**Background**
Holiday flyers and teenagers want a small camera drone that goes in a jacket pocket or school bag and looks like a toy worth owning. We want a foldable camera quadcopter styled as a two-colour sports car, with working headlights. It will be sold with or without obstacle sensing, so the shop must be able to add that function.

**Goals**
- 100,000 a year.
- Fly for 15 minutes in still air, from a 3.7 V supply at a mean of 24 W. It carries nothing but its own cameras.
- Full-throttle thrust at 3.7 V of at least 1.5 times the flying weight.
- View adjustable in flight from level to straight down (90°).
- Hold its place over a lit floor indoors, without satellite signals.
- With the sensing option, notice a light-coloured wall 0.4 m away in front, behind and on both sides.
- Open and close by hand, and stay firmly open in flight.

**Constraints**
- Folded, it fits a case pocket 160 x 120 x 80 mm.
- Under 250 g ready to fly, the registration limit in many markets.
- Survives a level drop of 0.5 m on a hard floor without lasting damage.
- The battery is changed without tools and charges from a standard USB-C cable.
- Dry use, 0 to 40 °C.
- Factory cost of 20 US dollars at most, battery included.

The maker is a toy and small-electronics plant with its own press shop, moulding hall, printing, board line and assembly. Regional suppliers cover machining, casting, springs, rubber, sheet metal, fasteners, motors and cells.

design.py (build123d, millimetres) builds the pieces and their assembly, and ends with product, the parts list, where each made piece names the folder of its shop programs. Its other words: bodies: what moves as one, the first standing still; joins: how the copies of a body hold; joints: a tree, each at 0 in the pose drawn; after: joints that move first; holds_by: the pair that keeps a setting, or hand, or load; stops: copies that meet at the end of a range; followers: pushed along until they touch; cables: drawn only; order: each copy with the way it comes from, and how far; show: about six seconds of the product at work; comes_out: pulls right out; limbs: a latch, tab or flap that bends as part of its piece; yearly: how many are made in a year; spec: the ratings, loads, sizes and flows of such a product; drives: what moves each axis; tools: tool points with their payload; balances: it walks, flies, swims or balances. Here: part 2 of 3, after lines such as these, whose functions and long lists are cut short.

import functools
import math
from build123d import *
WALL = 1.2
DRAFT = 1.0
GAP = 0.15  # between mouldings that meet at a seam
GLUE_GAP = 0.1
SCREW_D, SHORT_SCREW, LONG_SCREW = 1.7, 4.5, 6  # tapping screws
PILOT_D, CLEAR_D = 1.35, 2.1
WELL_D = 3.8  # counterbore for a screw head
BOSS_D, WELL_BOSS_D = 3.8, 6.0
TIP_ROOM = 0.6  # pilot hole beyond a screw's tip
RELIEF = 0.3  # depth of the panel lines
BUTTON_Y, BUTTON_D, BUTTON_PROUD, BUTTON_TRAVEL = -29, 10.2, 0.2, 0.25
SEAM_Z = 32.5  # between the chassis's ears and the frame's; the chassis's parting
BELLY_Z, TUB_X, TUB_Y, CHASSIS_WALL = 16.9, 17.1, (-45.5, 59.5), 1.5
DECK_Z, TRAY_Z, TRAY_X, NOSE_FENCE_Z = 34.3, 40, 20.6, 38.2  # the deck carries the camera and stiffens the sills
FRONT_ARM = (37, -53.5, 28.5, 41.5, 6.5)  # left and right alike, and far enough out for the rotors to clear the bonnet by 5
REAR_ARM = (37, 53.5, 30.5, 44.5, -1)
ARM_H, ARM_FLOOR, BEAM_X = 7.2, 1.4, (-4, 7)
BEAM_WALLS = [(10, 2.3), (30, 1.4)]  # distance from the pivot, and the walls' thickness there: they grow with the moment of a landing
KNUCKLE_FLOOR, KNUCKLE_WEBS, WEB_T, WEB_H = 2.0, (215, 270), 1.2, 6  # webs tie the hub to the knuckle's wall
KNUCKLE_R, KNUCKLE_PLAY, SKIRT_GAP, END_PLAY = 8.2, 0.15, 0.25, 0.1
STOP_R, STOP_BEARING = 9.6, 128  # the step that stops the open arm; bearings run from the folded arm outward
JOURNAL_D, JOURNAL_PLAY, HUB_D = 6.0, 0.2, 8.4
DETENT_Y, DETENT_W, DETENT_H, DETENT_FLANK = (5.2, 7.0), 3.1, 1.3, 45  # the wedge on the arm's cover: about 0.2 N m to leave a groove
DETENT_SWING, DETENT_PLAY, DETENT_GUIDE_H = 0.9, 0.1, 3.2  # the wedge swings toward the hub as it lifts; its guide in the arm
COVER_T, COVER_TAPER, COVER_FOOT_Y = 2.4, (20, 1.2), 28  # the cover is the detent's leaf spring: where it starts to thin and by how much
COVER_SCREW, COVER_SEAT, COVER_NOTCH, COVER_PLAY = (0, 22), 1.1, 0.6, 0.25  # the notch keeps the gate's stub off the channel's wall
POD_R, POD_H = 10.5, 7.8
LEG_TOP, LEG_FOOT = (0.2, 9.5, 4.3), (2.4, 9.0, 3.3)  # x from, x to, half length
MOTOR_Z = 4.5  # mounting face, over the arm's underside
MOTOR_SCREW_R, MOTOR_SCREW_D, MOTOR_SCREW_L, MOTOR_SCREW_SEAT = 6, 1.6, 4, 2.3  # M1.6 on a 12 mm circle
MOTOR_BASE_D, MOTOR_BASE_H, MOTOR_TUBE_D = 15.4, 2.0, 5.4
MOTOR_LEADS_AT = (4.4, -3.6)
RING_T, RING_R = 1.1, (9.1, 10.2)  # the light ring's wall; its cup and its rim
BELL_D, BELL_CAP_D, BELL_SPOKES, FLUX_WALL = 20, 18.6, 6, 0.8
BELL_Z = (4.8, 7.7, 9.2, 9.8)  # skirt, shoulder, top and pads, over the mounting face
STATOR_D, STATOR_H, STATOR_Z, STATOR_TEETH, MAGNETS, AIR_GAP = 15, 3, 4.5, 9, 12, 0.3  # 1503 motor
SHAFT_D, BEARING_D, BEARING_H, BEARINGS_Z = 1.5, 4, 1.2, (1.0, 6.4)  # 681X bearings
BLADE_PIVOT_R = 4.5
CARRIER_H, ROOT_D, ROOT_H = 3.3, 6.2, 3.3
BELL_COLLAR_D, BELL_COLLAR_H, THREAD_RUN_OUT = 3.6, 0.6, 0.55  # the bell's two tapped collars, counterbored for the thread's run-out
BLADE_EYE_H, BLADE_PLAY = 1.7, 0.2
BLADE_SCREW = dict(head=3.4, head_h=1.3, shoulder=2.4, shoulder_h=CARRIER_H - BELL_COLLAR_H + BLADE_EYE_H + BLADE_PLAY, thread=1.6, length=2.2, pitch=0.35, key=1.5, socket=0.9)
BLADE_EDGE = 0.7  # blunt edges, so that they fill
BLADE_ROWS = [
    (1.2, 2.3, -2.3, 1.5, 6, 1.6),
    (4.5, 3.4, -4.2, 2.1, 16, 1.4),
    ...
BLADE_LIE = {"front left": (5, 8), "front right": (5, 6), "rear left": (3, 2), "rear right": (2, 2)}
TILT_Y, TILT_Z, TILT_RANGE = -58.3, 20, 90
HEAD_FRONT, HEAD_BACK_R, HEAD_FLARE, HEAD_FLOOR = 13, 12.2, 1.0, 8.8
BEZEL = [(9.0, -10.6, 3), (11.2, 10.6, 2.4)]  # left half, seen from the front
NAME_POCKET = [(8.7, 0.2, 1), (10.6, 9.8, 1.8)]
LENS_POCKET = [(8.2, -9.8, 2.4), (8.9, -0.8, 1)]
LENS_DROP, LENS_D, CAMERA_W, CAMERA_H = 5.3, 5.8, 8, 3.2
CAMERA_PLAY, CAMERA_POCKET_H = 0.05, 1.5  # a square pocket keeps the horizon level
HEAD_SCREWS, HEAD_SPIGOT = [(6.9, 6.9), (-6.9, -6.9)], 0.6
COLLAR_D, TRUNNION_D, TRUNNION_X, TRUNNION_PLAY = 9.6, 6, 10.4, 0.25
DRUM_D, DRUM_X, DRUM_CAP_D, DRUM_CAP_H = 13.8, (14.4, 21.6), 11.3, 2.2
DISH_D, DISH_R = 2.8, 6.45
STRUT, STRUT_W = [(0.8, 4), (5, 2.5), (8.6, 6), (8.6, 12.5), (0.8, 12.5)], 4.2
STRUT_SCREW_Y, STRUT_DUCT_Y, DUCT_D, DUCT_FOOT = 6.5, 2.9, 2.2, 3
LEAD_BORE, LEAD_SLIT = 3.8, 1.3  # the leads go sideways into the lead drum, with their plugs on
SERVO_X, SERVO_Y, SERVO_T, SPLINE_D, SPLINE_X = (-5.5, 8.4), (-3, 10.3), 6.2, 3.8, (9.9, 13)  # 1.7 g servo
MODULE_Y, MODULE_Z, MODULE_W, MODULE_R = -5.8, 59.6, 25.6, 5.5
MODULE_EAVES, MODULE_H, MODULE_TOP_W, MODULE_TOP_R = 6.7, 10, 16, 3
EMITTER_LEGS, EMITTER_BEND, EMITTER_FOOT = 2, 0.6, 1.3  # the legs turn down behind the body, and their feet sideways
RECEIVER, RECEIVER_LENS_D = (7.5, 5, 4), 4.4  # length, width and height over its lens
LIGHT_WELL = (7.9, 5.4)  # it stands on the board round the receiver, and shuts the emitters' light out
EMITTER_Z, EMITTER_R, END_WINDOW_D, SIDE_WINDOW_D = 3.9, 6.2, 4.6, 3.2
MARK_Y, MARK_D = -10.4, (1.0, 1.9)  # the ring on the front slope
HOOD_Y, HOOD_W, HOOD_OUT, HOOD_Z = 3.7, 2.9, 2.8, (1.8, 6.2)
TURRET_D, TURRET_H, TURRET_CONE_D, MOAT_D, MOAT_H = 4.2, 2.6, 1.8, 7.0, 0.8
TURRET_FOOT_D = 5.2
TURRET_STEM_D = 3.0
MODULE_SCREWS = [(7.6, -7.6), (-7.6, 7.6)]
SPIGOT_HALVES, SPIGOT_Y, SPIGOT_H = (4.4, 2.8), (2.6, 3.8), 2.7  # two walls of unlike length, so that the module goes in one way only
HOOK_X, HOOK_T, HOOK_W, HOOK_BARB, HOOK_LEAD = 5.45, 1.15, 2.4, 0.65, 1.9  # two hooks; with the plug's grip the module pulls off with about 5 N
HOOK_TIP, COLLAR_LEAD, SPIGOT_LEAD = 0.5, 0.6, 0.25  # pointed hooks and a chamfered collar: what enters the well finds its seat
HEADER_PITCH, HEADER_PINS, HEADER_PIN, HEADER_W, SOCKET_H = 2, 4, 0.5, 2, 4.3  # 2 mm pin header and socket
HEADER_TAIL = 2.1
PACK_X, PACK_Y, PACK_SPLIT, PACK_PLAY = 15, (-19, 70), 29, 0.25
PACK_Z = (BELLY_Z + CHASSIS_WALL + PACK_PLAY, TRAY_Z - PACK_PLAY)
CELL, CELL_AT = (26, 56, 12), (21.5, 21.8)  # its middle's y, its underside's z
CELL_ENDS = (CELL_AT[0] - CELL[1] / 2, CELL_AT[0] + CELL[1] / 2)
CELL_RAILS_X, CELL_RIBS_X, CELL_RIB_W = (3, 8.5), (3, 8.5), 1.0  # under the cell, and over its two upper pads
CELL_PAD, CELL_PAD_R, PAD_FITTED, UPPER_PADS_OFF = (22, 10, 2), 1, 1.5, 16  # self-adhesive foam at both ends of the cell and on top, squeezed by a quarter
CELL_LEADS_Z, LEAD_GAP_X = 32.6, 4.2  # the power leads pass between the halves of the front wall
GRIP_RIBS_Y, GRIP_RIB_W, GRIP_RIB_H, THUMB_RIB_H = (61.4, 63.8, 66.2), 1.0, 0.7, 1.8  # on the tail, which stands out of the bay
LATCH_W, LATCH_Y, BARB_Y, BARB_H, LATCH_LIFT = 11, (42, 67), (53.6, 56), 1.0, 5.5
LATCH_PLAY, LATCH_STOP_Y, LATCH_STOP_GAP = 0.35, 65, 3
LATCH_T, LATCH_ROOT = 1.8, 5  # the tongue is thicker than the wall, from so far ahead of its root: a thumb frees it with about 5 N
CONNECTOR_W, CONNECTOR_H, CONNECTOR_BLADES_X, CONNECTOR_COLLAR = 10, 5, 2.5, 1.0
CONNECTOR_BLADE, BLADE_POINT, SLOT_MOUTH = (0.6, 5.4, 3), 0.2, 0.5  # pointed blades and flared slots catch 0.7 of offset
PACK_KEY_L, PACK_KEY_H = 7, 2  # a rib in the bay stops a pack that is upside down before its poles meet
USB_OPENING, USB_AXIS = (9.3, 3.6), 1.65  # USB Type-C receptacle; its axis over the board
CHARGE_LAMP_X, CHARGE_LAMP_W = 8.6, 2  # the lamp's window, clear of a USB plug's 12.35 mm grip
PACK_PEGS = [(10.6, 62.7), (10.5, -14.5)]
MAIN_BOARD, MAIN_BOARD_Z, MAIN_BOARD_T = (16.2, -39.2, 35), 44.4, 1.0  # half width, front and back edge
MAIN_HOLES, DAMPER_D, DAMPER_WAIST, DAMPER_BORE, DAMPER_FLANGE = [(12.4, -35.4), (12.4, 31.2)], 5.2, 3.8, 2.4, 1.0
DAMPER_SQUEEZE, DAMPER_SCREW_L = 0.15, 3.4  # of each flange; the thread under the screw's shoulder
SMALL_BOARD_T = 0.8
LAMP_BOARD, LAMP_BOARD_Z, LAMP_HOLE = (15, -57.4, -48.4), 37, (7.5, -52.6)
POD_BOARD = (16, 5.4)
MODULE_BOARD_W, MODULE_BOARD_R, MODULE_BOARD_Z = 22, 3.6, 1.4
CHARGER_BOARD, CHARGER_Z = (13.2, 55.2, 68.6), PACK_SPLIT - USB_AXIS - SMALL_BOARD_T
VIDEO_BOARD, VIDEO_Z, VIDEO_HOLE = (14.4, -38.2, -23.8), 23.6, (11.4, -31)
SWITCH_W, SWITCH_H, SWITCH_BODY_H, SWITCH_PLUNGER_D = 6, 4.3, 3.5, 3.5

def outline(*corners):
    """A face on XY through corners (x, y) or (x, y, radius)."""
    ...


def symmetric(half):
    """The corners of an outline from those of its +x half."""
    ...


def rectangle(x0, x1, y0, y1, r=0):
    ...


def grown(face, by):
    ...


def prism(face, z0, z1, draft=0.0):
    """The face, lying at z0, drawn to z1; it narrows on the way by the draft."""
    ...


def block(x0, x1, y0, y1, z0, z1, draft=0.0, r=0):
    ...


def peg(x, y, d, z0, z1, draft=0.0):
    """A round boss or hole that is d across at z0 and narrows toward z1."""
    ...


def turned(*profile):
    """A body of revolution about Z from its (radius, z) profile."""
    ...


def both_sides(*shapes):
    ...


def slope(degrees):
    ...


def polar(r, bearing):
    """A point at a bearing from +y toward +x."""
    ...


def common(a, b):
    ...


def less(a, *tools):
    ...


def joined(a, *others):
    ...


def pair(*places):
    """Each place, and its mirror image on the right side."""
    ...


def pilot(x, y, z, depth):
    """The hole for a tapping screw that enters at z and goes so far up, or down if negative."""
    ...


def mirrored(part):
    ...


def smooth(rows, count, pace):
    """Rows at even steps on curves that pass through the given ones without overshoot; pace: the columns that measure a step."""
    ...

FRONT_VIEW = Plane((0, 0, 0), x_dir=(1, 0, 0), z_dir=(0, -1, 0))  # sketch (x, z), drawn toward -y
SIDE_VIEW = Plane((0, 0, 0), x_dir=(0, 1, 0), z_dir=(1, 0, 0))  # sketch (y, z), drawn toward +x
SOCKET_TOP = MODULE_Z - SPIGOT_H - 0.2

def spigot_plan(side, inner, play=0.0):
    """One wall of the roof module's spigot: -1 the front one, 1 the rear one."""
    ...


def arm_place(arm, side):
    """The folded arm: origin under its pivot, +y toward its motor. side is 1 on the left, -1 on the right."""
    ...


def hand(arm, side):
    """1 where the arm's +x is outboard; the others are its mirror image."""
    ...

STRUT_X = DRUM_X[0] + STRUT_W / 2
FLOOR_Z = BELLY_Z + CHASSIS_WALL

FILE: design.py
# ================================================================ arms
def detent_wedge(y0, y1, play=0.0):
    """Its ridge runs along the arm, under the arm's underside."""
    half = DETENT_W / 2 + play
    return FRONT_VIEW * prism(outline(*symmetric([(half - (DETENT_H + play) / slope(DETENT_FLANK), -DETENT_H - play), (half, 0)])), -y1, -y0)


def detent_groove():
    return detent_wedge(DETENT_Y[0] - DETENT_SWING, DETENT_Y[1] + GAP, 0.02)


def channel_plan(length, inset=0.0):
    """Between the beam's walls."""
    stations = [(0, BEAM_WALLS[0][1]), *BEAM_WALLS, (length, BEAM_WALLS[-1][1])]
    return outline(*[(BEAM_X[1] - wall - inset, y) for y, wall in stations], *[(BEAM_X[0] + wall + inset, y) for y, wall in reversed(stations)])


def leg(length, drop, inset=0.0):
    """The landing leg under a front pod."""
    ends = [rectangle(a + inset, b - inset, length - half + inset, length + half - inset, 1.6 - inset).outer_wire().translate((0, 0, z))
            for (a, b, half), z in ((LEG_FOOT, inset - drop), (LEG_TOP, 0.5 + inset))]
    return Solid.make_loft(ends, ruled=True)


def arm_room(length):
    """Knuckle, channel and motor pod, open upward."""
    return [peg(0, 0, 2 * (KNUCKLE_R - WALL), POD_H, ARM_FLOOR, DRAFT), prism(channel_plan(length), POD_H, ARM_FLOOR, 0.5),
            peg(0, length, 2 * (POD_R - WALL), POD_H, ARM_FLOOR, DRAFT)]


def arm_bores(length):
    """What the underside's steel forms: the journal's bore and the wells of three screws."""
    return [peg(0, 0, JOURNAL_D + JOURNAL_PLAY, 0, ARM_H, 0.5), peg(*COVER_SCREW, WELL_D, 0, ARM_FLOOR), *[peg(0, length + s * MOTOR_SCREW_R, WELL_D, 0, MOTOR_SCREW_SEAT) for s in (1, -1)]]


@functools.cache
def arm_body(arm):
    length = arm[3]
    with BuildPart() as body:
        for y, r in ((0, KNUCKLE_R), (length, POD_R)):
            add(turned((0, 0), (r - 0.5, 0), (r - ARM_H * slope(DRAFT), 0.4), (r, ARM_H), (0, ARM_H)).rotate(Axis.Z, 90 if y == 0 else -90).translate((0, y, 0)))
        add(peg(0, 0, 2 * POD_R, ARM_H, POD_H).rotate(Axis.Z, -90).translate((0, length, 0)))
        add(block(*BEAM_X, 0, length, ARM_H, 0, DRAFT))
        add(common(peg(0, 0, 2 * STOP_R, ARM_H, 0, DRAFT), prism(outline((0, 0), polar(12, STOP_BEARING), (16, 0), polar(12, 40)), 0, ARM_H)))
        if arm is FRONT_ARM:
            add(leg(length, arm[2]))
            add(leg(length, arm[2], WALL), mode=Mode.SUBTRACT)
        add(arm_room(length), mode=Mode.SUBTRACT)
        # the hub with its thick floor and webs, the detent's guide, and the screw bosses
        add([peg(0, 0, HUB_D, ARM_H, ARM_FLOOR, -0.5), peg(0, 0, 2 * KNUCKLE_R - WALL, ARM_FLOOR, KNUCKLE_FLOOR)])
        add([block(-WEB_T / 2, WEB_T / 2, HUB_D / 2 - 0.5, KNUCKLE_R - WALL / 2, ARM_FLOOR, WEB_H, 0.5).rotate(Axis.Z, -bearing) for bearing in KNUCKLE_WEBS])
        add(block(BEAM_X[0] + 0.2, BEAM_X[0] + BEAM_WALLS[0][1] - 0.1, 1, BEAM_WALLS[0][0], ARM_FLOOR, ARM_H, 0.5))
        slot = DETENT_W / 2 + DETENT_PLAY
        add(block(BEAM_X[0] + 1, slot + 0.9, 3, DETENT_Y[1] + 2, ARM_FLOOR, DETENT_GUIDE_H))
        add([peg(*COVER_SCREW, WELL_BOSS_D - 0.2, ARM_FLOOR, ARM_FLOOR + COVER_SEAT), *[peg(0, length + s * MOTOR_SCREW_R, WELL_BOSS_D - 0.2, ARM_FLOOR, MOTOR_Z - RING_T) for s in (1, -1)]])
        add(block(-1.2, 1.2, length + MOTOR_SCREW_R + 2, length + POD_R - 1, ARM_FLOOR, MOTOR_Z - RING_T))
        add(arm_bores(length), mode=Mode.SUBTRACT)
        add(turned((0, 0), (JOURNAL_D / 2 + 0.5, 0), (JOURNAL_D / 2, 0.5), (0, 0.5)), mode=Mode.SUBTRACT)
        with BuildSketch():
            with Locations(COVER_SCREW):
                Circle(CLEAR_D / 2)
            with Locations(*[(0, length + s * MOTOR_SCREW_R) for s in (1, -1)]):
                Circle(MOTOR_SCREW_D / 2 + 0.2)
            add(rectangle(-slot, slot, DETENT_Y[0] - DETENT_SWING, DETENT_Y[1] + 2 * DETENT_PLAY, 0.2))
        extrude(amount=ARM_H, mode=Mode.SUBTRACT)
    return body.part


COVER_GATE_X = BEAM_X[0] + BEAM_WALLS[-1][1] + COVER_PLAY + COVER_NOTCH
COVER_UNDER, COVER_END_R = ARM_H - COVER_T, RING_R[1] + GAP


@functools.cache
def arm_cover(arm):
    """It lies between the channel's walls on its boss and its foot; its free end carries the detent's wedge."""
    length, half, tip = arm[3], DETENT_W / 2, DETENT_Y[0]
    with BuildPart() as cover:
        with BuildSketch(Plane.XY.offset(COVER_UNDER)):
            add(channel_plan(length, COVER_PLAY))
            Circle(KNUCKLE_R - 0.8, mode=Mode.SUBTRACT)
            add(rectangle(-half, half, tip, length / 2))
            with Locations((0, length)):
                Circle(COVER_END_R, mode=Mode.SUBTRACT)
            add(rectangle(BEAM_X[0], COVER_GATE_X, COVER_FOOT_Y - 1.8, COVER_FOOT_Y + 1.8, 0.3), mode=Mode.SUBTRACT)
        extrude(amount=COVER_T)
        start, fall = COVER_TAPER
        add(SIDE_VIEW * prism(outline((start, ARM_H), (tip, ARM_H - fall), (tip, ARM_H + 1), (start, ARM_H + 1)), *BEAM_X), mode=Mode.SUBTRACT)
        # wedge, boss and foot
        add([block(-half, half, *DETENT_Y, 0, COVER_UNDER), detent_wedge(*DETENT_Y)])
        add([peg(*COVER_SCREW, BOSS_D - 0.2, ARM_FLOOR + COVER_SEAT, COVER_UNDER, -0.5), block(-1.5, 2, COVER_FOOT_Y - 0.7, COVER_FOOT_Y + 0.7, COVER_UNDER, ARM_FLOOR, DRAFT)])
        add(pilot(*COVER_SCREW, ARM_FLOOR + COVER_SEAT, SHORT_SCREW - COVER_SEAT), mode=Mode.SUBTRACT)
    return cover.part


def make_front_left_arm():
    return arm_body(FRONT_ARM)


def make_front_right_arm():
    return mirrored(arm_body(FRONT_ARM))


def make_rear_left_arm():
    return mirrored(arm_body(REAR_ARM))


def make_rear_right_arm():
    return arm_body(REAR_ARM)


def make_front_left_arm_cover():
    return arm_cover(FRONT_ARM)


def make_front_right_arm_cover():
    return mirrored(arm_cover(FRONT_ARM))


def make_rear_left_arm_cover():
    return mirrored(arm_cover(REAR_ARM))


def make_rear_right_arm_cover():
    return arm_cover(REAR_ARM)


RING_RIM = POD_H + GLUE_GAP - MOTOR_Z  # underside of the light ring's rim, over the motor's mounting face


def make_light_ring():
    """A translucent cup under the motor; only its rim shows."""
    cup, rim = RING_R
    lean = (RING_RIM + RING_T) * slope(DRAFT)
    with BuildPart() as ring:
        add(turned((2, -RING_T), (cup - 0.4, -RING_T), (cup - lean, 0.4 - RING_T), (cup, RING_RIM), (rim, RING_RIM), (rim, RING_RIM + RING_T),
                   (cup - RING_T - 0.05, RING_RIM + RING_T), (cup - RING_T - 0.05 - lean, 0), (2, 0)))
        with BuildSketch():
            with Locations((0, MOTOR_SCREW_R), (0, -MOTOR_SCREW_R)):
                Circle(MOTOR_SCREW_D / 2 + 0.2)
            with Locations(*pair(MOTOR_LEADS_AT, (MOTOR_LEADS_AT[0], -MOTOR_LEADS_AT[1]))):
                Circle(1.9)
        extrude(amount=-RING_T, mode=Mode.SUBTRACT)
    return ring.part


# ================================================================ rotors
def make_motor_base():
    """Bought 1503 outrunner: base with bearing tube; its mounting face is z = 0."""
    top = BEARINGS_Z[1] + BEARING_H
    with BuildPart() as base:
        add(turned((BEARING_D / 2, 0), (MOTOR_BASE_D / 2, 0), (MOTOR_BASE_D / 2, MOTOR_BASE_H), (MOTOR_TUBE_D / 2 + 0.4, MOTOR_BASE_H), (MOTOR_TUBE_D / 2 + 0.4, STATOR_Z),
                   (MOTOR_TUBE_D / 2, STATOR_Z), (MOTOR_TUBE_D / 2, top), (BEARING_D / 2, top), (BEARING_D / 2, BEARINGS_Z[1]), (BEARING_D / 2 - 0.4, BEARINGS_Z[1]),
                   (BEARING_D / 2 - 0.4, BEARINGS_Z[0] + BEARING_H), (BEARING_D / 2, BEARINGS_Z[0] + BEARING_H)))
        with BuildSketch():
            with Locations((0, MOTOR_SCREW_R), (0, -MOTOR_SCREW_R)):
                Circle(MOTOR_SCREW_D / 2)
            with Locations(*pair(MOTOR_LEADS_AT, (MOTOR_LEADS_AT[0], -MOTOR_LEADS_AT[1]))):
                Circle(2.3)
        extrude(amount=MOTOR_BASE_H, mode=Mode.SUBTRACT)
    return base.part


COIL_R, COIL_W, COIL_BUILD = (3.9, 6.4), (2.5, 4.1), 0.45  # the coils widen outward and fill their slots: 0.2 ohm between two leads


def make_motor_stator():
    with BuildPart() as core:
        with BuildSketch(Plane.XY.offset(STATOR_Z)):
            Circle(STATOR_D / 2)
            Circle(STATOR_D / 2 - 0.65, mode=Mode.SUBTRACT)
            with PolarLocations(STATOR_D / 2, STATOR_TEETH, 180 / STATOR_TEETH):
                Rectangle(2, 1.1, mode=Mode.SUBTRACT)
            with PolarLocations(5, STATOR_TEETH):
                Rectangle(4.2, 1.2)
            Circle(COIL_R[0] - 0.2)
            Circle(MOTOR_TUBE_D / 2, mode=Mode.SUBTRACT)
        extrude(amount=STATOR_H)
    return core.part


def make_motor_winding():
    with BuildPart() as winding:
        for r, wide in zip(COIL_R, COIL_W):
            with BuildSketch(Plane.YZ.offset(r)):
                with Locations((0, STATOR_Z + STATOR_H / 2)):
                    RectangleRounded(wide, STATOR_H + 2 * COIL_BUILD, 0.8)
        coil = less(loft(mode=Mode.PRIVATE), block(0, STATOR_D, -0.6, 0.6, STATOR_Z, STATOR_Z + STATOR_H))
        with PolarLocations(0, STATOR_TEETH):
            add(coil)
        add(turned((5.2, STATOR_Z - 1), (6.2, STATOR_Z - 1), (6.2, STATOR_Z - 0.3), (5.2, STATOR_Z - 0.3)))  # the links between the coils
    return winding.part


def make_motor_bearing():
    with BuildPart() as bearing:
        with BuildSketch():
            Circle(BEARING_D / 2)
            Circle(SHAFT_D / 2 + 0.02, mode=Mode.SUBTRACT)
        extrude(amount=BEARING_H)
    return bearing.part


BELL_SEAT = BELL_Z[3] + BELL_COLLAR_H  # where the blade screws' shoulders bear


def make_motor_bell():
    """The rotor's spoked top, with its shaft and retaining clip."""
    _, shoulder, top, pads = BELL_Z
    cap, under = BELL_CAP_D / 2, top - 1
    with BuildPart() as bell:
        add(turned((cap, shoulder - 0.2), (cap, top - 0.3), (cap - 0.3, top), (cap - 1, top), (cap - 1, shoulder - 0.2)))
        with BuildSketch(Plane.XY.offset(under)):
            Circle(2.4)
            with PolarLocations(cap / 2, BELL_SPOKES):
                Rectangle(cap - 1, 1.5)
            with PolarLocations(cap - 2, BELL_SPOKES):
                Circle(0.3, mode=Mode.SUBTRACT)
        extrude(amount=top - under)
        add([peg(x, y, ROOT_D + 0.2, under, pads) for x, y in pair((BLADE_PIVOT_R, 0))])
        add([peg(0, 0, SHAFT_D, 0.2, pads + 2), peg(0, 0, 2.4, BEARINGS_Z[1] + BEARING_H + 0.05, under), peg(0, 0, 2.6, BEARINGS_Z[0] - 0.35, BEARINGS_Z[0] - 0.05)])
        for x, y in pair((BLADE_PIVOT_R, 0)):
            add(peg(x, y, BELL_COLLAR_D, pads, BELL_SEAT))
            add([peg(x, y, BLADE_SCREW["thread"], under, BELL_SEAT), peg(x, y, BLADE_SCREW["thread"] + 0.1, BELL_SEAT - THREAD_RUN_OUT, BELL_SEAT)], mode=Mode.SUBTRACT)
    return bell.part


def make_motor_flux_ring():
    """The steel skirt that carries the magnets."""
    skirt, shoulder = BELL_Z[:2]
    outer, cap = BELL_D / 2, BELL_CAP_D / 2
    with BuildPart() as ring:
        add(turned((outer - FLUX_WALL, skirt), (outer, skirt), (outer, shoulder - 0.2), (outer - 0.2, shoulder), (cap, shoulder), (cap, shoulder - 0.2), (outer - FLUX_WALL, shoulder - 0.2)))
    return ring.part


def make_motor_magnets():
    """A bonded ring with twelve poles."""
    inner = STATOR_D / 2 + AIR_GAP
    with BuildPart() as ring:
        with BuildSketch(Plane.XY.offset(BELL_Z[0])):
            Circle(BELL_D / 2 - FLUX_WALL)
            Circle(inner, mode=Mode.SUBTRACT)
            with PolarLocations(inner, MAGNETS):
                Rectangle(1.6, 0.4, mode=Mode.SUBTRACT)
        extrude(amount=BELL_Z[1] - 0.2 - BELL_Z[0])
    return ring.part


def collar_seats():
    return [peg(x, y, BELL_COLLAR_D + 2 * GAP, 0, BELL_COLLAR_H + GAP) for x, y in pair((BLADE_PIVOT_R, 0))]


def make_blade_carrier():
    """It ties the two blade screws together against the blades' pull; their shoulders pass through it and seat on the bell's steel."""
    with BuildPart() as carrier:
        with BuildSketch():
            Rectangle(2 * BLADE_PIVOT_R, 4)
        extrude(amount=CARRIER_H - 0.9)
        add([peg(x, y, ROOT_D, 0, CARRIER_H, 0.5) for x, y in pair((BLADE_PIVOT_R, 0))])
        with BuildSketch():
            Circle(SHAFT_D / 2 + 0.1)
            with Locations(*pair((BLADE_PIVOT_R, 0))):
                Circle((BLADE_SCREW["shoulder"] + GAP) / 2)
        extrude(amount=CARRIER_H, mode=Mode.SUBTRACT)
        add(collar_seats(), mode=Mode.SUBTRACT)
    return carrier.part


def camber_point(row, t):
    """On the mean line of a blade that lies along +y and leads toward -x; t runs from the trailing edge (0) to the leading edge (1)."""
    y, lead, trail, height, pitch, _ = row
    chord = lead - trail
    return Vector(-trail - t * chord, y, height - (1 - t) * chord * slope(pitch) + 0.16 * chord * t * (1 - t))


BLADE_STEPS = [0, 0.12, 0.3, 0.5, 0.7, 0.88, 1]


def blade_stations():
    return smooth(BLADE_ROWS, 22, (0, 1, 2))


def blade_section(row):
    half = [Vector(0, 0, (BLADE_EDGE + (row[5] - BLADE_EDGE) * (4 * t * (1 - t)) ** 0.5) / 2) for t in BLADE_STEPS]
    upper, lower = ([camber_point(row, t) + h * way for t, h in zip(BLADE_STEPS, half)] for way in (1, -1))
    return Wire([Edge.make_spline(upper, parameters=BLADE_STEPS), Edge.make_line(upper[-1], lower[-1]),
                 Edge.make_spline(lower, parameters=BLADE_STEPS), Edge.make_line(lower[0], upper[0])])


@functools.cache
def make_anticlockwise_blade():
    with BuildPart() as blade:
        add(peg(0, 0, ROOT_D, 0, ROOT_H))
        fillet(blade.edges().group_by(Axis.Z)[-1], 0.3)
        add(Solid.make_loft([blade_section(row) for row in blade_stations()]))
        add(peg(0, 0, BLADE_SCREW["head"] + 0.6, BLADE_EYE_H, 6), mode=Mode.SUBTRACT)
        add(peg(0, 0, BLADE_SCREW["shoulder"] + 0.2, -1, 6), mode=Mode.SUBTRACT)
    return blade.part


def make_clockwise_blade():
    return mirrored(make_anticlockwise_blade())


def blade_screw_profile(shank):
    """(radius, z) from the tip to the top; the shoulder bears on z = 0."""
    s = BLADE_SCREW
    top = s["shoulder_h"] + s["head_h"]
    return [(0, -s["length"]), (shank / 2 - 0.15, -s["length"]), (shank / 2, 0.15 - s["length"]), (shank / 2, 0), (s["shoulder"] / 2, 0), (s["shoulder"] / 2, s["shoulder_h"]),
            (s["head"] / 2, s["shoulder_h"]), (s["head"] / 2, top - 0.2), (s["head"] / 2 - 0.2, top), (0, top)]


def make_blade_screw():
    s = BLADE_SCREW
    with BuildPart() as screw:
        add(turned(*blade_screw_profile(s["thread"])))
        with BuildSketch(Plane.XY.offset(s["shoulder_h"] + s["head_h"])):
            RegularPolygon(s["key"] / 2, 6, major_radius=False)
        extrude(amount=-s["socket"], mode=Mode.SUBTRACT)
    return screw.part


def pan_screw(d, length, head_h, point):
    """A bought pan-head screw with a cross recess."""
    with BuildPart() as screw:
        add(turned((0, -length), (0.15 if point > 1 else d / 2 - point, -length), (d / 2, point - length), (d / 2, 0), (1.6, 0), (1.6, 0.7), (1.1, head_h), (0, head_h)))
        with BuildSketch(Plane.XY.offset(head_h)):
            Rectangle(1.7, 0.4)
            Rectangle(0.4, 1.7)
        extrude(amount=-0.75, mode=Mode.SUBTRACT)
    return screw.part


def make_short_screw():
    return pan_screw(SCREW_D, SHORT_SCREW, 1.4, 1.35)


def make_long_screw():
    return pan_screw(SCREW_D, LONG_SCREW, 1.4, 1.35)


def make_damper_screw():
    """Bought; the shoulder bears on z = 0, and limits the damper's squeeze."""
    r, high = SCREW_D / 2, MAIN_BOARD_T + 2 * (DAMPER_FLANGE - DAMPER_SQUEEZE)
    with BuildPart() as screw:
        add(turned((0, -DAMPER_SCREW_L), (r - 0.3, -DAMPER_SCREW_L), (r, 0.4 - DAMPER_SCREW_L), (r, 0), (DAMPER_BORE / 2, 0), (DAMPER_BORE / 2, high),
                   (2.5, high), (2.5, high + 0.6), (1.6, high + 1), (0, high + 1)))
        with BuildSketch(Plane.XY.offset(high + 1)):
            Rectangle(1.7, 0.4)
            Rectangle(0.4, 1.7)
        extrude(amount=-0.75, mode=Mode.SUBTRACT)
    return screw.part


def make_motor_screw():
    return pan_screw(MOTOR_SCREW_D, MOTOR_SCREW_L, 1.3, 0.2)


# ================================================================ nose camera; its pieces have their origin on the tilt axis
def head_plan(inset=0.0):
    return grown(outline(*symmetric(BEZEL)), HEAD_FLARE - inset)


def along_axis(d, x0, x1, draft=0.0):
    return SIDE_VIEW * peg(0, 0, d, x0, x1, draft)


def head_room(inset=WALL):
    """The room in the bezel and the room in the back."""
    front = FRONT_VIEW * prism(head_plan(inset), 0, HEAD_FLOOR + WALL - inset, DRAFT)
    return front, common(FRONT_VIEW * prism(head_plan(inset), 0, -HEAD_BACK_R, DRAFT), along_axis(2 * (HEAD_BACK_R - inset), -20, 20))


def head_collars():
    x = DRUM_X[0] - 0.2
    return both_sides(SIDE_VIEW * turned((0, 10), (COLLAR_D / 2 + 2, 10), (COLLAR_D / 2, x - 1.4), (COLLAR_D / 2, x), (0, x)))


def head_bore():
    return along_axis(TRUNNION_D + TRUNNION_PLAY, -20, 20)


def make_camera_bezel():
    shoulder = HEAD_FRONT - 2.6
    with BuildPart() as bezel:
        add(FRONT_VIEW * prism(head_plan(), 0, shoulder, DRAFT))
        add(FRONT_VIEW * prism(head_plan(shoulder * slope(DRAFT)), shoulder, HEAD_FRONT, 17))
        add([common(c, block(-20, 20, -20, 0, -20, 20)) for c in head_collars()])
        add([head_room()[0], head_bore()], mode=Mode.SUBTRACT)
        for pocket in (NAME_POCKET, LENS_POCKET):
            add(FRONT_VIEW * prism(outline(*symmetric(pocket)), HEAD_FRONT, HEAD_FLOOR + WALL, 8), mode=Mode.SUBTRACT)
        add(FRONT_VIEW * peg(0, -LENS_DROP, LENS_D + 2 * GLUE_GAP, 0, HEAD_FRONT), mode=Mode.SUBTRACT)
        # screw bosses tied to the walls, and the rib that presses the servo home
        add([FRONT_VIEW * peg(x, z, BOSS_D, -HEAD_SPIGOT, HEAD_FLOOR, -0.5) for x, z in HEAD_SCREWS])
        add([common(FRONT_VIEW * block(*sorted((x, 2 * x)), z - 1.5, z + 1.5, 0, HEAD_FLOOR, -0.5), head_room(WALL / 2)[0]) for x, z in HEAD_SCREWS])
        add([FRONT_VIEW * pilot(x, z, -HEAD_SPIGOT, LONG_SCREW - WALL) for x, z in HEAD_SCREWS], mode=Mode.SUBTRACT)
        add(FRONT_VIEW * block(-4, 6, 0.6, 1.8, HEAD_FLOOR, -SERVO_Y[0], DRAFT))
        # the camera's square pocket
        half, rim = CAMERA_W / 2 + CAMERA_PLAY, HEAD_FLOOR - CAMERA_POCKET_H
        frame = common(FRONT_VIEW * block(-half - WALL, half + WALL, -HEAD_BACK_R, 1, HEAD_FLOOR, rim), head_room(WALL / 2)[0])
        pocket = block(-half, half, -LENS_DROP - half, -LENS_DROP + half, HEAD_FLOOR, 0)
        mouth = block(-half - 0.3, half + 0.3, -LENS_DROP - half - 0.3, -LENS_DROP + half + 0.3, rim, rim + 0.3, 45)
        add(less(frame, FRONT_VIEW * pocket, FRONT_VIEW * mouth))
    return bezel.part


def head_wells():
    return [FRONT_VIEW * peg(x, z, WELL_D - 0.2, -HEAD_SPIGOT - WALL, -HEAD_BACK_R - 1, -0.5) for x, z in HEAD_SCREWS]


def make_camera_back():
    outside = common(FRONT_VIEW * prism(head_plan(), 0, -HEAD_BACK_R - 1, DRAFT), along_axis(2 * HEAD_BACK_R, -20, 20))
    half = SERVO_T / 2 + GLUE_GAP
    with BuildPart() as back:
        add(outside)
        add([common(c, block(-20, 20, 0, 20, -20, 20)) for c in head_collars()])
        add([head_room()[1], head_bore()], mode=Mode.SUBTRACT)
        # the servo's cradle and the screws' wells
        cradle = [FRONT_VIEW * block(x0, x1, z0, z1, -HEAD_BACK_R, -7.8) for x0, x1, z0, z1 in
                  ((-3.5, 3.5, half, half + WALL), (-3.5, 3.5, -half - WALL, -half), (SERVO_X[0] - GLUE_GAP - WALL, SERVO_X[0] - GLUE_GAP, -2, 2), (-3, 3, -0.6, 0.6))]
        add([common(part, outside) for part in (*cradle, *[FRONT_VIEW * peg(x, z, WELL_BOSS_D - 0.2, 0, -HEAD_BACK_R, -0.5) for x, z in HEAD_SCREWS])])
        add(block(*SERVO_X, *SERVO_Y, -half, half), mode=Mode.SUBTRACT)
        add([*head_wells(), *[FRONT_VIEW * peg(x, z, d, 0, -depth) for x, z in HEAD_SCREWS for d, depth in ((BOSS_D + GAP, HEAD_SPIGOT), (CLEAR_D, 3))]], mode=Mode.SUBTRACT)
    return back.part


def spline(play=0.0):
    """The servo's output, keyed by a flat."""
    return less(along_axis(SPLINE_D + play, *SPLINE_X), block(0, 20, -5, 5, SPLINE_D / 2 - 0.4 + play / 2, 5))

def drum_room():
    x0, x1 = DRUM_X
    return [along_axis(DRUM_CAP_D + 0.2, x1, x1 - DRUM_CAP_H), along_axis(DRUM_CAP_D - 0.6, x1, x0 + WALL, DRAFT)]


def strut_pilot(side):
    return pilot(side * STRUT_X, STRUT_SCREW_Y, SEAM_Z - TILT_Z, DECK_Z - SEAM_Z - LONG_SCREW)


def strut_core():
    """It hollows the drive drum's strut."""
    return peg(STRUT_X, STRUT_DUCT_Y, DUCT_D, DUCT_FOOT, SEAM_Z - TILT_Z)


def lead_way():
    """In the lead drum: the trunnion's bore, a groove up the strut's inner face, and the slit that joins the two."""
    x0, x1, rise = -TRUNNION_X, -DRUM_X[0] - WALL, DUCT_FOOT + 1
    groove = SIDE_VIEW * block(STRUT_DUCT_Y - DUCT_D / 2, STRUT_DUCT_Y + DUCT_D / 2, DUCT_FOOT, SEAM_Z - TILT_Z + 1, -DRUM_X[0], -STRUT_X - DUCT_D / 2, 0.5)
    slit = block(x1, x0, -LEAD_SLIT / 2, LEAD_SLIT / 2, 0, math.hypot(STRUT_DUCT_Y, rise)).rotate(Axis.X, -math.degrees(math.atan2(STRUT_DUCT_Y, rise)))
    return [along_axis(LEAD_BORE, x0, x1), groove, slit]


def drum():
    """The left drum: a fixed cover with the head's trunnion, and a strut up to the chassis."""
    x0, x1 = DRUM_X
    middle = (x0 + x1) / 2
    with BuildPart() as piece:
        add(along_axis(DRUM_D, x0, x1, DRAFT))
        fillet(piece.edges().group_by(Axis.X)[-1], 0.5)
        add(along_axis(TRUNNION_D, x0, TRUNNION_X, 0.5))
        chamfer(piece.edges().group_by(Axis.X)[0], 0.3)
        add(SIDE_VIEW * prism(outline(*STRUT), x0, x0 + STRUT_W, 0.5))
        add(drum_room(), mode=Mode.SUBTRACT)
        add(strut_pilot(1), mode=Mode.SUBTRACT)
        # a moulded screw head in a shallow dish
        add(FRONT_VIEW * peg(middle, 0, DISH_D, DISH_R, DRUM_D), mode=Mode.SUBTRACT)
        add(FRONT_VIEW * turned((0, DISH_R), (1, DISH_R), (0.7, DISH_R + 0.45), (0, DISH_R + 0.5)).translate((middle, 0, 0)))
    return piece.part


def make_drive_drum():
    with BuildPart() as piece:
        add(drum())
        add([spline(GAP), along_axis(CLEAR_D, SPLINE_X[1], DRUM_X[1]), strut_core()], mode=Mode.SUBTRACT)
    return piece.part


def make_lead_drum():
    with BuildPart() as piece:
        add(drum().mirror(Plane.YZ))
        add(lead_way(), mode=Mode.SUBTRACT)
    return piece.part


def make_drum_cap():
    r = DRUM_CAP_D / 2
    with BuildPart() as cap:
        add(turned((r - 1, 0), (r - 0.2, 0), (r, 0.2), (r, DRUM_CAP_H - 0.2), (r - 0.3, DRUM_CAP_H + 0.1), (0, DRUM_CAP_H + 0.1), (0, DRUM_CAP_H - 1.1), (r - 1, DRUM_CAP_H - 1.1)))
    return cap.part


def make_servo_case():
    with BuildPart() as case:
        add(block(*SERVO_X, *SERVO_Y, -SERVO_T / 2, SERVO_T / 2))
        add(along_axis(5, SERVO_X[1], SPLINE_X[0]))
        add(along_axis(3.1, SERVO_X[1] - 2, SPLINE_X[0]), mode=Mode.SUBTRACT)
    return case.part


def make_servo_output():
    with BuildPart() as output:
        add([spline(), along_axis(3, SERVO_X[1] - 1.9, SPLINE_X[0] + 1)])
        add(along_axis(PILOT_D, SPLINE_X[1], DRUM_X[0] + WALL - LONG_SCREW - TIP_ROOM), mode=Mode.SUBTRACT)
    return output.part


def make_camera_module():
    """Bought: sensor holder behind z = 0, lens barrel toward +z."""
    with BuildPart() as camera:
        add(block(-CAMERA_W / 2, CAMERA_W / 2, -CAMERA_W / 2, CAMERA_W / 2, 0, -CAMERA_H))
        add(turned((0, 0), (LENS_D / 2, 0), (LENS_D / 2, 1.7), (LENS_D / 2 - 0.3, 1.7), (1.1, 1.1), (0.7, 1.4), (0, 1.55)))
    return camera.part


def make_belly_camera():
    with BuildPart() as camera:
        add(make_camera_module())
        add(peg(0, 0, LENS_D + 1, CHASSIS_WALL - 0.2, 3), mode=Mode.SUBTRACT)  # a short barrel, sunk in the belly
    return camera.part


# ================================================================ roof module; origin in the middle of its underside
def module_plan(width, r):
    return rectangle(-width / 2, width / 2, -width / 2, width / 2, r)


def module_body(inset=0.0):
    eaves = MODULE_EAVES - 0.45 * inset
    narrow = inset + eaves * slope(DRAFT)
    roof = Solid.make_loft([module_plan(MODULE_W - 2 * narrow, MODULE_R - narrow).outer_wire().translate((0, 0, eaves)),
                            module_plan(MODULE_TOP_W - 0.6 * inset, MODULE_TOP_R - 0.3 * inset).outer_wire().translate((0, 0, MODULE_H - inset))], ruled=True)
    return joined(prism(module_plan(MODULE_W - 2 * inset, MODULE_R - inset), 0, eaves, DRAFT), roof)


def module_windows(start=MODULE_W / 2 - 2):
    """Left, back, right and front."""
    return [(SIDE_VIEW * peg(0, EMITTER_Z, END_WINDOW_D if k % 2 else SIDE_WINDOW_D, start, MODULE_W)).rotate(Axis.Z, 90 * k) for k in range(4)]


MODULE_BOARD_TOP = MODULE_BOARD_Z + SMALL_BOARD_T


def moat():
    return peg(0, 0, MOAT_D, MODULE_H - MOAT_H, 20)


def make_module_cover():
    edge, floor = MODULE_W / 2, MODULE_H - MOAT_H
    with BuildPart() as cover:
        add(module_body())
        for y in (HOOD_Y, -HOOD_Y):  # hoods that shade the side windows
            add(both_sides(block(edge - 1, edge + HOOD_OUT - 1, y - HOOD_W / 2 + 0.3, y + HOOD_W / 2 - 0.3, HOOD_Z[0], HOOD_Z[1] - 0.5, DRAFT),
                           block(edge + HOOD_OUT - 1.6, edge + HOOD_OUT, y - HOOD_W / 2, y + HOOD_W / 2, *HOOD_Z, DRAFT, 0.3)))
        add(module_body(WALL), mode=Mode.SUBTRACT)
        add(peg(0, 0, MOAT_D + 2 * WALL, MODULE_H - 0.5, floor - WALL))
        x, y = LIGHT_WELL[0] / 2, LIGHT_WELL[1] / 2  # the receiver's well
        well = block(-x - WALL, x + WALL, -y - WALL, y + WALL, MODULE_BOARD_TOP, MODULE_H - WALL / 2, -0.5, 0.3 + WALL)
        add(less(well, block(-x, x, -y, y, MODULE_BOARD_TOP, floor - WALL, 0.5, 0.3)))
        add(moat(), mode=Mode.SUBTRACT)
        add(peg(0, 0, TURRET_STEM_D + GAP, 0, 20), mode=Mode.SUBTRACT)
        ring = less(peg(0, MARK_Y, MARK_D[1], MODULE_EAVES, 20), peg(0, MARK_Y, MARK_D[0], 0, 21))
        add(less(ring, module_body().translate((0, 0, -RELIEF))), mode=Mode.SUBTRACT)
        add(module_windows(), mode=Mode.SUBTRACT)
        add([common(peg(x, y, BOSS_D, MODULE_BOARD_TOP, 20, -0.5), module_body(WALL / 2)) for x, y in MODULE_SCREWS])
        add([pilot(x, y, MODULE_BOARD_TOP, LONG_SCREW - MODULE_BOARD_TOP) for x, y in MODULE_SCREWS], mode=Mode.SUBTRACT)
    return cover.part


def make_receiver_turret():
    """Black to the eye and clear to infrared: the cone in its top mirrors echoes from all round down onto the receiver."""
    r, stem, cone, top = TURRET_D / 2, TURRET_STEM_D / 2, TURRET_CONE_D / 2, MOAT_H + TURRET_H
    with BuildPart() as turret:
        add(turned((0, -WALL), (stem - 0.25, -WALL), (stem, 0.25 - WALL), (stem, 0), (TURRET_FOOT_D / 2, 0), (TURRET_FOOT_D / 2, MOAT_H), (r, MOAT_H),
                   (r - 0.05, top - 0.4), (r - 0.4, top), (cone, top), (0.1, top - cone + 0.1), (0, top - cone + 0.1)))
    return turret.part


HOOK_CATCH = SOCKET_TOP - SOCKET_H - MODULE_Z + 0.2  # where the barbs start; they meet the lower edge of the socket's collar


def hook_window():
    """Between the two hooks, down to their barbs: the way of the plug, and room for its solder tails."""
    return block(-HOOK_X - 0.05, HOOK_X + 0.05, -SPIGOT_Y[0], SPIGOT_Y[0], MODULE_BOARD_Z, HOOK_CATCH - HOOK_BARB, 0.5)


def make_module_base():
    x, barb, low = HOOK_X, HOOK_X - HOOK_BARB, HOOK_CATCH - HOOK_BARB
    with BuildPart() as base:
        add(prism(module_plan(MODULE_W - 2 * (WALL + 0.4), MODULE_R - WALL - 0.4), 0, WALL))
        add([prism(spigot_plan(side, SPIGOT_Y[0]), 0, -SPIGOT_H, 0.5) for side in (-1, 1)])
        chamfer(base.edges().group_by(Axis.Z)[0], SPIGOT_LEAD)
        add([peg(u, v, BOSS_D, WALL, MODULE_BOARD_Z) for u, v in MODULE_SCREWS])
        add([common(hook_window(), block(-20, 20, -20, 20, 0, 20)), *[peg(u, v, CLEAR_D, 0, 20) for u, v in MODULE_SCREWS]], mode=Mode.SUBTRACT)
        hook = outline((x + 0.05, 0), (x - 0.02, HOOK_CATCH), (barb, low), (barb, low - 0.2), (x + HOOK_T - 0.1 - HOOK_TIP, low - HOOK_LEAD), (x + HOOK_T - 0.1, low - HOOK_LEAD), (x + HOOK_T, 0))
        add(both_sides(common(FRONT_VIEW * prism(hook, -2, 2), block(0, 20, -HOOK_W / 2, HOOK_W / 2, 0, -20, 0.5))))
    return base.part


def make_infrared_emitter():
    """Bought 3 mm diode along +x, its legs formed down onto the board at z = 0."""
    axis = EMITTER_Z - MODULE_BOARD_TOP
    with BuildPart() as diode:
        add(SIDE_VIEW * peg(0, axis, 3, 0, 3.7))
        with Locations((3.7, 0, axis)):
            Sphere(1.49)
        x, y = (-EMITTER_BEND - 0.25, 0.25 - EMITTER_BEND), (EMITTER_LEGS / 2 - 0.25, EMITTER_LEGS / 2 + 0.25)
        leg = [block(x[0], 0.2, *y, axis - 0.25, axis + 0.25), block(*x, *y, 0, axis), block(*x, y[0], EMITTER_LEGS / 2 + EMITTER_FOOT, 0, 0.4)]
        add([*leg, *[part.mirror(Plane.XZ) for part in leg]])
    return diode.part


def make_infrared_receiver():
    """Bought, surface mount; it lies on the board at z = 0 and looks up at the turret."""
    long, wide, high = RECEIVER
    with BuildPart() as receiver:
        add(block(-long / 2, long / 2, -wide / 2, wide / 2, 0, high - 1.2))
        add(peg(0, 0, RECEIVER_LENS_D, high - 1.4, high, 20))
    return receiver.part


def header_pins(side, z0, z1):
    return [block(x - side / 2, x + side / 2, -side / 2, side / 2, z0, z1) for k in range(HEADER_PINS) for x in [(k - (HEADER_PINS - 1) / 2) * HEADER_PITCH]]


def make_module_plug():
    """Bought surface-mount pin header, hanging from z = 0."""
    half = HEADER_PINS * HEADER_PITCH / 2
    with BuildPart() as plug:
        add(block(-half, half, -HEADER_W / 2, HEADER_W / 2, 0, -2))
        add(header_pins(HEADER_PIN, -2, SOCKET_TOP - 3.2 - MODULE_Z - MODULE_BOARD_Z))
        for k in range(HEADER_PINS):
            x = (k - (HEADER_PINS - 1) / 2) * HEADER_PITCH
            add(block(x - HEADER_PIN / 2, x + HEADER_PIN / 2, *sorted((0, HEADER_TAIL * (-1) ** k)), 0, -HEADER_PIN))
    return plug.part


def make_roof_socket():
    """Bought pin socket; behind each mouth its contact springs close on the pin."""
    half = HEADER_PINS * HEADER_PITCH / 2
    with BuildPart() as socket:
        add(block(-half, half, -HEADER_W / 2, HEADER_W / 2, 0, -SOCKET_H))
        add([*header_pins(0.7, 0, -1), *header_pins(HEADER_PIN, 0, -3.8)], mode=Mode.SUBTRACT)
    return socket.part


# ================================================================ battery pack
def pack_half(z, inset=0.0):
    """The pack from its seam to the face at z."""
    with BuildPart() as half:
        add(block(-PACK_X + inset, PACK_X - inset, PACK_Y[0] + inset, PACK_Y[1] - inset, PACK_SPLIT, z + math.copysign(inset, PACK_SPLIT - z), 0.6, 2.4 - inset))
        fillet(half.edges().group_by(Axis.Z)[0 if z < PACK_SPLIT else -1], 1.6 - inset)
    return half.part


def pack_keyway(grow=0.0):
    """The groove under the pack's nose for the bay's key."""
    half = CHASSIS_WALL / 2 + 2 * PACK_PLAY + grow
    return block(-half, half, PACK_Y[0] - 1, PACK_Y[0] + PACK_KEY_L + 2 * PACK_PLAY + grow, PACK_Z[0] - 1, FLOOR_Z + PACK_KEY_H + 2 * PACK_PLAY + grow, DRAFT)


def socket_ribs(z):
    """From the face at z to the seam: they back the power socket's collar when the pack is pushed home, and the cell's front wall in a crash."""
    x, y = CONNECTOR_W / 2 + GLUE_GAP, PACK_Y[0] + WALL + CONNECTOR_COLLAR + 2 * GLUE_GAP
    return both_sides(block(x, x + WALL, y, CELL_WALLS[0][1] - 0.3, PACK_SPLIT, z, -0.5))


CELL_WALLS = [(CELL_ENDS[0] - PAD_FITTED - WALL, CELL_ENDS[0] - PAD_FITTED), (CELL_ENDS[1] + PAD_FITTED, CELL_ENDS[1] + PAD_FITTED + WALL)]
CELL_TOP, PACK_WALL_X = CELL_AT[1] + CELL[2], PACK_X - WALL / 2


def grip_ribs(z):
    """Down both sides of the tail, from the seam toward the face at z."""
    end = z + math.copysign(2, PACK_SPLIT - z)
    return both_sides(*[block(PACK_WALL_X, PACK_X + GRIP_RIB_H, y - GRIP_RIB_W / 2, y + GRIP_RIB_W / 2, PACK_SPLIT, end, 0.6, 0.3) for y in GRIP_RIBS_Y])


def pack_openings():
    """For the power socket in front, and the charging socket and its lamp behind; all open to the seam."""
    (w, h), x, z = USB_OPENING, CONNECTOR_W / 2 + GLUE_GAP, CONNECTOR_H / 2 + GLUE_GAP
    return [block(-x, x, PACK_Y[0] - 1, PACK_Y[0] + 2, PACK_SPLIT - z, PACK_SPLIT + z),
            FRONT_VIEW * block(-w / 2, w / 2, PACK_SPLIT - h / 2, PACK_SPLIT + h / 2, -PACK_Y[1] - 1, -PACK_Y[1] + 2, r=0.5),
            block(CHARGE_LAMP_X - CHARGE_LAMP_W / 2, CHARGE_LAMP_X + CHARGE_LAMP_W / 2, PACK_Y[1] - 2, PACK_Y[1] + 1, PACK_SPLIT - h / 2, PACK_SPLIT)]


CHARGER_TOP = CHARGER_Z + SMALL_BOARD_T


def make_battery_case():
    floor, half = PACK_Z[0] + WALL, LATCH_W / 2
    with BuildPart() as case:
        add(pack_half(PACK_Z[0]))
        add([pack_half(PACK_Z[0], WALL), *pack_openings()], mode=Mode.SUBTRACT)
        # the cell's box: four rails, a front wall, and the rear wall's wings beside the latch, each with a buttress
        front, rear = CELL_WALLS
        for x, end in zip(CELL_RAILS_X, (LATCH_Y[0] - 2, rear[0] + 0.3)):
            add(both_sides(block(x - CELL_RIB_W / 2, x + CELL_RIB_W / 2, front[1] - 0.3, end, floor, CELL_AT[1])))
        add(common(Compound([block(-PACK_WALL_X, PACK_WALL_X, *front, PACK_SPLIT, floor - 0.5, -0.5), *both_sides(block(half + 1.4, PACK_WALL_X, *rear, PACK_SPLIT, floor - 0.5, -0.5))]),
                   pack_half(PACK_Z[0], WALL / 2)))
        add(both_sides(block(half + 1.4, half + 1.4 + WALL, rear[1] - 0.3, CHARGER_BOARD[1] + 0.8, CHARGER_Z, floor, -0.5)))
        add([*socket_ribs(floor), *grip_ribs(PACK_Z[0]), common(pack_keyway(WALL), pack_half(PACK_Z[0], WALL))])
        add(pack_keyway(), mode=Mode.SUBTRACT)
        for x, y in pair(*PACK_PEGS):
            add([peg(x, y, 3, CHARGER_Z, floor, -0.5), peg(x, y, 1.6, CHARGER_Z, CHARGER_TOP + 2.2)])
        # the latch: a tongue with a barb, thumb ribs behind the bay's mouth, and a peg that meets the charger board before it is overbent
        add(block(-half, half, LATCH_Y[0] - LATCH_ROOT, LATCH_Y[1], floor, PACK_Z[0] + LATCH_T))
        with BuildSketch(Plane.XY.offset(PACK_Z[0])):
            add(rectangle(-half - 1, half + 1, LATCH_Y[0], LATCH_Y[1] + 1, 0.45))
            add(rectangle(-half, half, LATCH_Y[0] - 1, LATCH_Y[1]), mode=Mode.SUBTRACT)
        extrude(amount=WALL, mode=Mode.SUBTRACT)
        barb = outline((BARB_Y[0], PACK_Z[0]), (BARB_Y[1] - 0.6, PACK_Z[0] - BARB_H), (BARB_Y[1], PACK_Z[0] - BARB_H), (BARB_Y[1], PACK_Z[0]))
        add([SIDE_VIEW * prism(barb, -half, half), peg(0, LATCH_STOP_Y, 1.7, floor, CHARGER_Z - LATCH_STOP_GAP, DRAFT)])
        add([block(-half + 0.5, half - 0.5, y - GRIP_RIB_W / 2, y + GRIP_RIB_W / 2, PACK_Z[0], PACK_Z[0] - THUMB_RIB_H, DRAFT, 0.3) for y in GRIP_RIBS_Y])
    return case.part


def make_battery_lid():
    roof = PACK_Z[1] - WALL
    with BuildPart() as lid:
        add(pack_half(PACK_Z[1]))
        add([pack_half(PACK_Z[1], WALL), *pack_openings()], mode=Mode.SUBTRACT)
        add([*socket_ribs(roof), *grip_ribs(PACK_Z[1])])
        add([block(-PACK_X + 3, PACK_X - 3, y - GRIP_RIB_W / 2, y + GRIP_RIB_W / 2, PACK_Z[1], PACK_Z[1] + GRIP_RIB_H, DRAFT, 0.3) for y in GRIP_RIBS_Y])
        # the cell's box: the front wall's wings, ribs over the pads, and the middle of the rear wall, which shields the charger board's edge
        front, rear = CELL_WALLS
        add(common(Compound(both_sides(block(LEAD_GAP_X, PACK_WALL_X, *front, PACK_SPLIT, roof + 0.5, -0.5))), pack_half(PACK_Z[1], WALL / 2)))
        add(both_sides(*[block(x - CELL_RIB_W / 2, x + CELL_RIB_W / 2, front[1] + 4, rear[0] - 4, CELL_TOP + PAD_FITTED, roof, -0.5) for x in CELL_RIBS_X]))
        half, foot = LATCH_W / 2 + 0.7, CELL_AT[1] + 1
        add(block(-half, half, *rear, foot, roof, -0.5))
        for x in (half - WALL, -half):
            add(block(x, x + WALL, rear[1] - 0.3, CHARGER_BOARD[1] - 0.4, foot, roof, -0.5))
        for x, y in pair(*PACK_PEGS):
            add(peg(x, y, 3.6, CHARGER_TOP + GLUE_GAP, roof, -0.5))
            add(peg(x, y, 1.75, CHARGER_TOP, CHARGER_TOP + 7, 0.5), mode=Mode.SUBTRACT)
    return lid.part


def make_cell():
    with BuildPart() as cell:
        Box(*CELL, align=(Align.CENTER, Align.CENTER, Align.MIN))
        fillet(cell.edges().filter_by(Axis.Y), 2)
    return cell.part


def make_cell_pad():
    with BuildPart() as pad:
        with BuildSketch():
            RectangleRounded(*CELL_PAD[:2], CELL_PAD_R)
        extrude(amount=CELL_PAD[2])
    return pad.part


def blade_plan(side=0.0, edge=0.0):
    """The section of the connector's left blade, grown on its sides and its edges."""
    thick, _, high = CONNECTOR_BLADE
    return rectangle(CONNECTOR_BLADES_X - thick / 2 - side, CONNECTOR_BLADES_X + thick / 2 + side, -high / 2 - edge, high / 2 + edge)


def connector_blades():
    shank = CONNECTOR_BLADE[1] - BLADE_POINT / slope(15)
    return both_sides(FRONT_VIEW * prism(blade_plan(), 0, -shank), FRONT_VIEW * prism(blade_plan(), -shank, -CONNECTOR_BLADE[1], 15))


def connector_slots():
    """The contact springs close on a blade's sides, and leave its edges free."""
    mouth = prism(blade_plan(0.05 + SLOT_MOUTH, 0.3 + SLOT_MOUTH), 0, -SLOT_MOUTH / slope(30), 30)
    return both_sides(FRONT_VIEW * prism(blade_plan(0.05, 0.3), 0, -CONNECTOR_BLADE[1] - GAP), FRONT_VIEW * mouth)


def make_battery_socket():
    """Bought; its face is y = 0, and a collar lies behind the pack's wall."""
    x, z, c = CONNECTOR_W / 2, CONNECTOR_H / 2, CONNECTOR_COLLAR
    with BuildPart() as socket:
        add([block(-x, x, 0, 7, -z, z), block(-x - c, x + c, WALL + GLUE_GAP, WALL + GLUE_GAP + c, -z - c, z + c)])
        add(connector_slots(), mode=Mode.SUBTRACT)
    return socket.part


def make_battery_plug():
    """Bought; two blades toward +y, and a collar behind the bulkhead."""
    x, z, c, y = CONNECTOR_W / 2, CONNECTOR_H / 2, CONNECTOR_COLLAR, -CHASSIS_WALL - GAP
    with BuildPart() as plug:
        add([block(-x, x, -3.6, 0, -z, z), block(-x - c, x + c, y - c, y, -z - c, z), *connector_blades()])
    return plug.part


# ================================================================ boards
def bare_board(plan, thickness, holes=(), d=CLEAR_D):
    with BuildPart() as board:
        with BuildSketch():
            add(plan)
            if holes:
                with Locations(*holes):
                    Circle(d / 2, mode=Mode.SUBTRACT)
        extrude(amount=thickness)
    return board.part


def board_plan(size, r=1.5):
    half, front, back = size
    return rectangle(-half, half, front, back, r)


def make_main_board():
    return bare_board(board_plan(MAIN_BOARD), MAIN_BOARD_T, pair(*MAIN_HOLES), DAMPER_WAIST)


def make_lamp_board():
    return bare_board(board_plan(LAMP_BOARD), SMALL_BOARD_T, pair(LAMP_HOLE))


def make_pod_light_board():
    return bare_board(board_plan((POD_BOARD[0] / 2, -POD_BOARD[1] / 2, POD_BOARD[1] / 2), 1), SMALL_BOARD_T)


def make_obstacle_board():
    return bare_board(module_plan(MODULE_BOARD_W, MODULE_BOARD_R), SMALL_BOARD_T, MODULE_SCREWS)


def make_charger_board():
    return bare_board(board_plan(CHARGER_BOARD), SMALL_BOARD_T, pair(PACK_PEGS[0]), 1.8)


def make_video_board():
    """Bought, with its shield can."""
    with BuildPart() as module:
        add(bare_board(board_plan(VIDEO_BOARD), SMALL_BOARD_T, pair(VIDEO_HOLE)))
        add(block(-7, 7, VIDEO_BOARD[1] + 4, VIDEO_BOARD[2] - 1, SMALL_BOARD_T, SMALL_BOARD_T + 1.5))
    return module.part


def make_damper():
    """A grommet round the main board's hole; the board's underside is z = 0."""
    r, waist, bore, top = DAMPER_D / 2, DAMPER_WAIST / 2, DAMPER_BORE / 2, MAIN_BOARD_T
    with BuildPart() as damper:
        add(turned((bore, -DAMPER_FLANGE), (r, -DAMPER_FLANGE), (r, 0), (waist, 0), (waist, top), (r, top), (r, top + DAMPER_FLANGE), (bore, top + DAMPER_FLANGE)))
    return damper.part


def make_switch_body():
    """Bought surface-mount tactile switch."""
    half = SWITCH_W / 2
    with BuildPart() as body:
        add(block(-half, half, -half, half, 0, SWITCH_BODY_H))
        add([block(-half - 1.5, half + 1.5, y - 0.35, y + 0.35, 0, 0.3) for y in (-2.25, 2.25)])
        add(peg(0, 0, SWITCH_PLUNGER_D + 0.2, SWITCH_BODY_H - 0.8 - BUTTON_TRAVEL, SWITCH_H), mode=Mode.SUBTRACT)
    return body.part


def make_switch_plunger():
    with BuildPart() as plunger:
        add(peg(0, 0, SWITCH_PLUNGER_D, SWITCH_BODY_H - 0.8, SWITCH_H))
        chamfer(plunger.edges().group_by(Axis.Z)[-1], 0.15)
    return plunger.part


# ================================================================ where the pieces stand
CORNERS = {"front left": (FRONT_ARM, 1), "front right": (FRONT_ARM, -1), "rear left": (REAR_ARM, 1), "rear right": (REAR_ARM, -1)}
CLOCKWISE, ANTICLOCKWISE = ("front left", "rear right"), ("front right", "rear left")
NUMBER = {corner: k + 1 for k, corner in enumerate(CORNERS)}
FLIP = Rot(180, 0, 0)
HEAD = Pos(0, TILT_Y, TILT_Z)
MODULE = Pos(0, MODULE_Y, MODULE_Z)
MAIN_BOARD_TOP = MAIN_BOARD_Z + MAIN_BOARD_T


def arm_at(corner):
    return arm_place(*CORNERS[corner])


def outward(corner):
    return hand(*CORNERS[corner])


def motor_at(corner):
    return arm_at(corner) * Pos(0, CORNERS[corner][0][3], MOTOR_Z)


def posts_at(corner):
    """The tops of a carrier's posts: the inboard one, whose blade lies under the other, comes first."""
    return [motor_at(corner) * Pos(s * outward(corner) * BLADE_PIVOT_R, 0, BELL_Z[3] + CARRIER_H) for s in (-1, 1)]


def blades_at(corner):
    return [post * Pos(0, 0, BLADE_PLAY / 2) * Rot(0, 0, 180 + lie) for post, lie in zip(posts_at(corner), BLADE_LIE[corner])]


def spot(place, x=0.0, y=0.0, z=0.0):
    return [round(v, 3) for v in (place * Pos(x, y, z)).position]


SIDE_GRILLE_X = 12.6
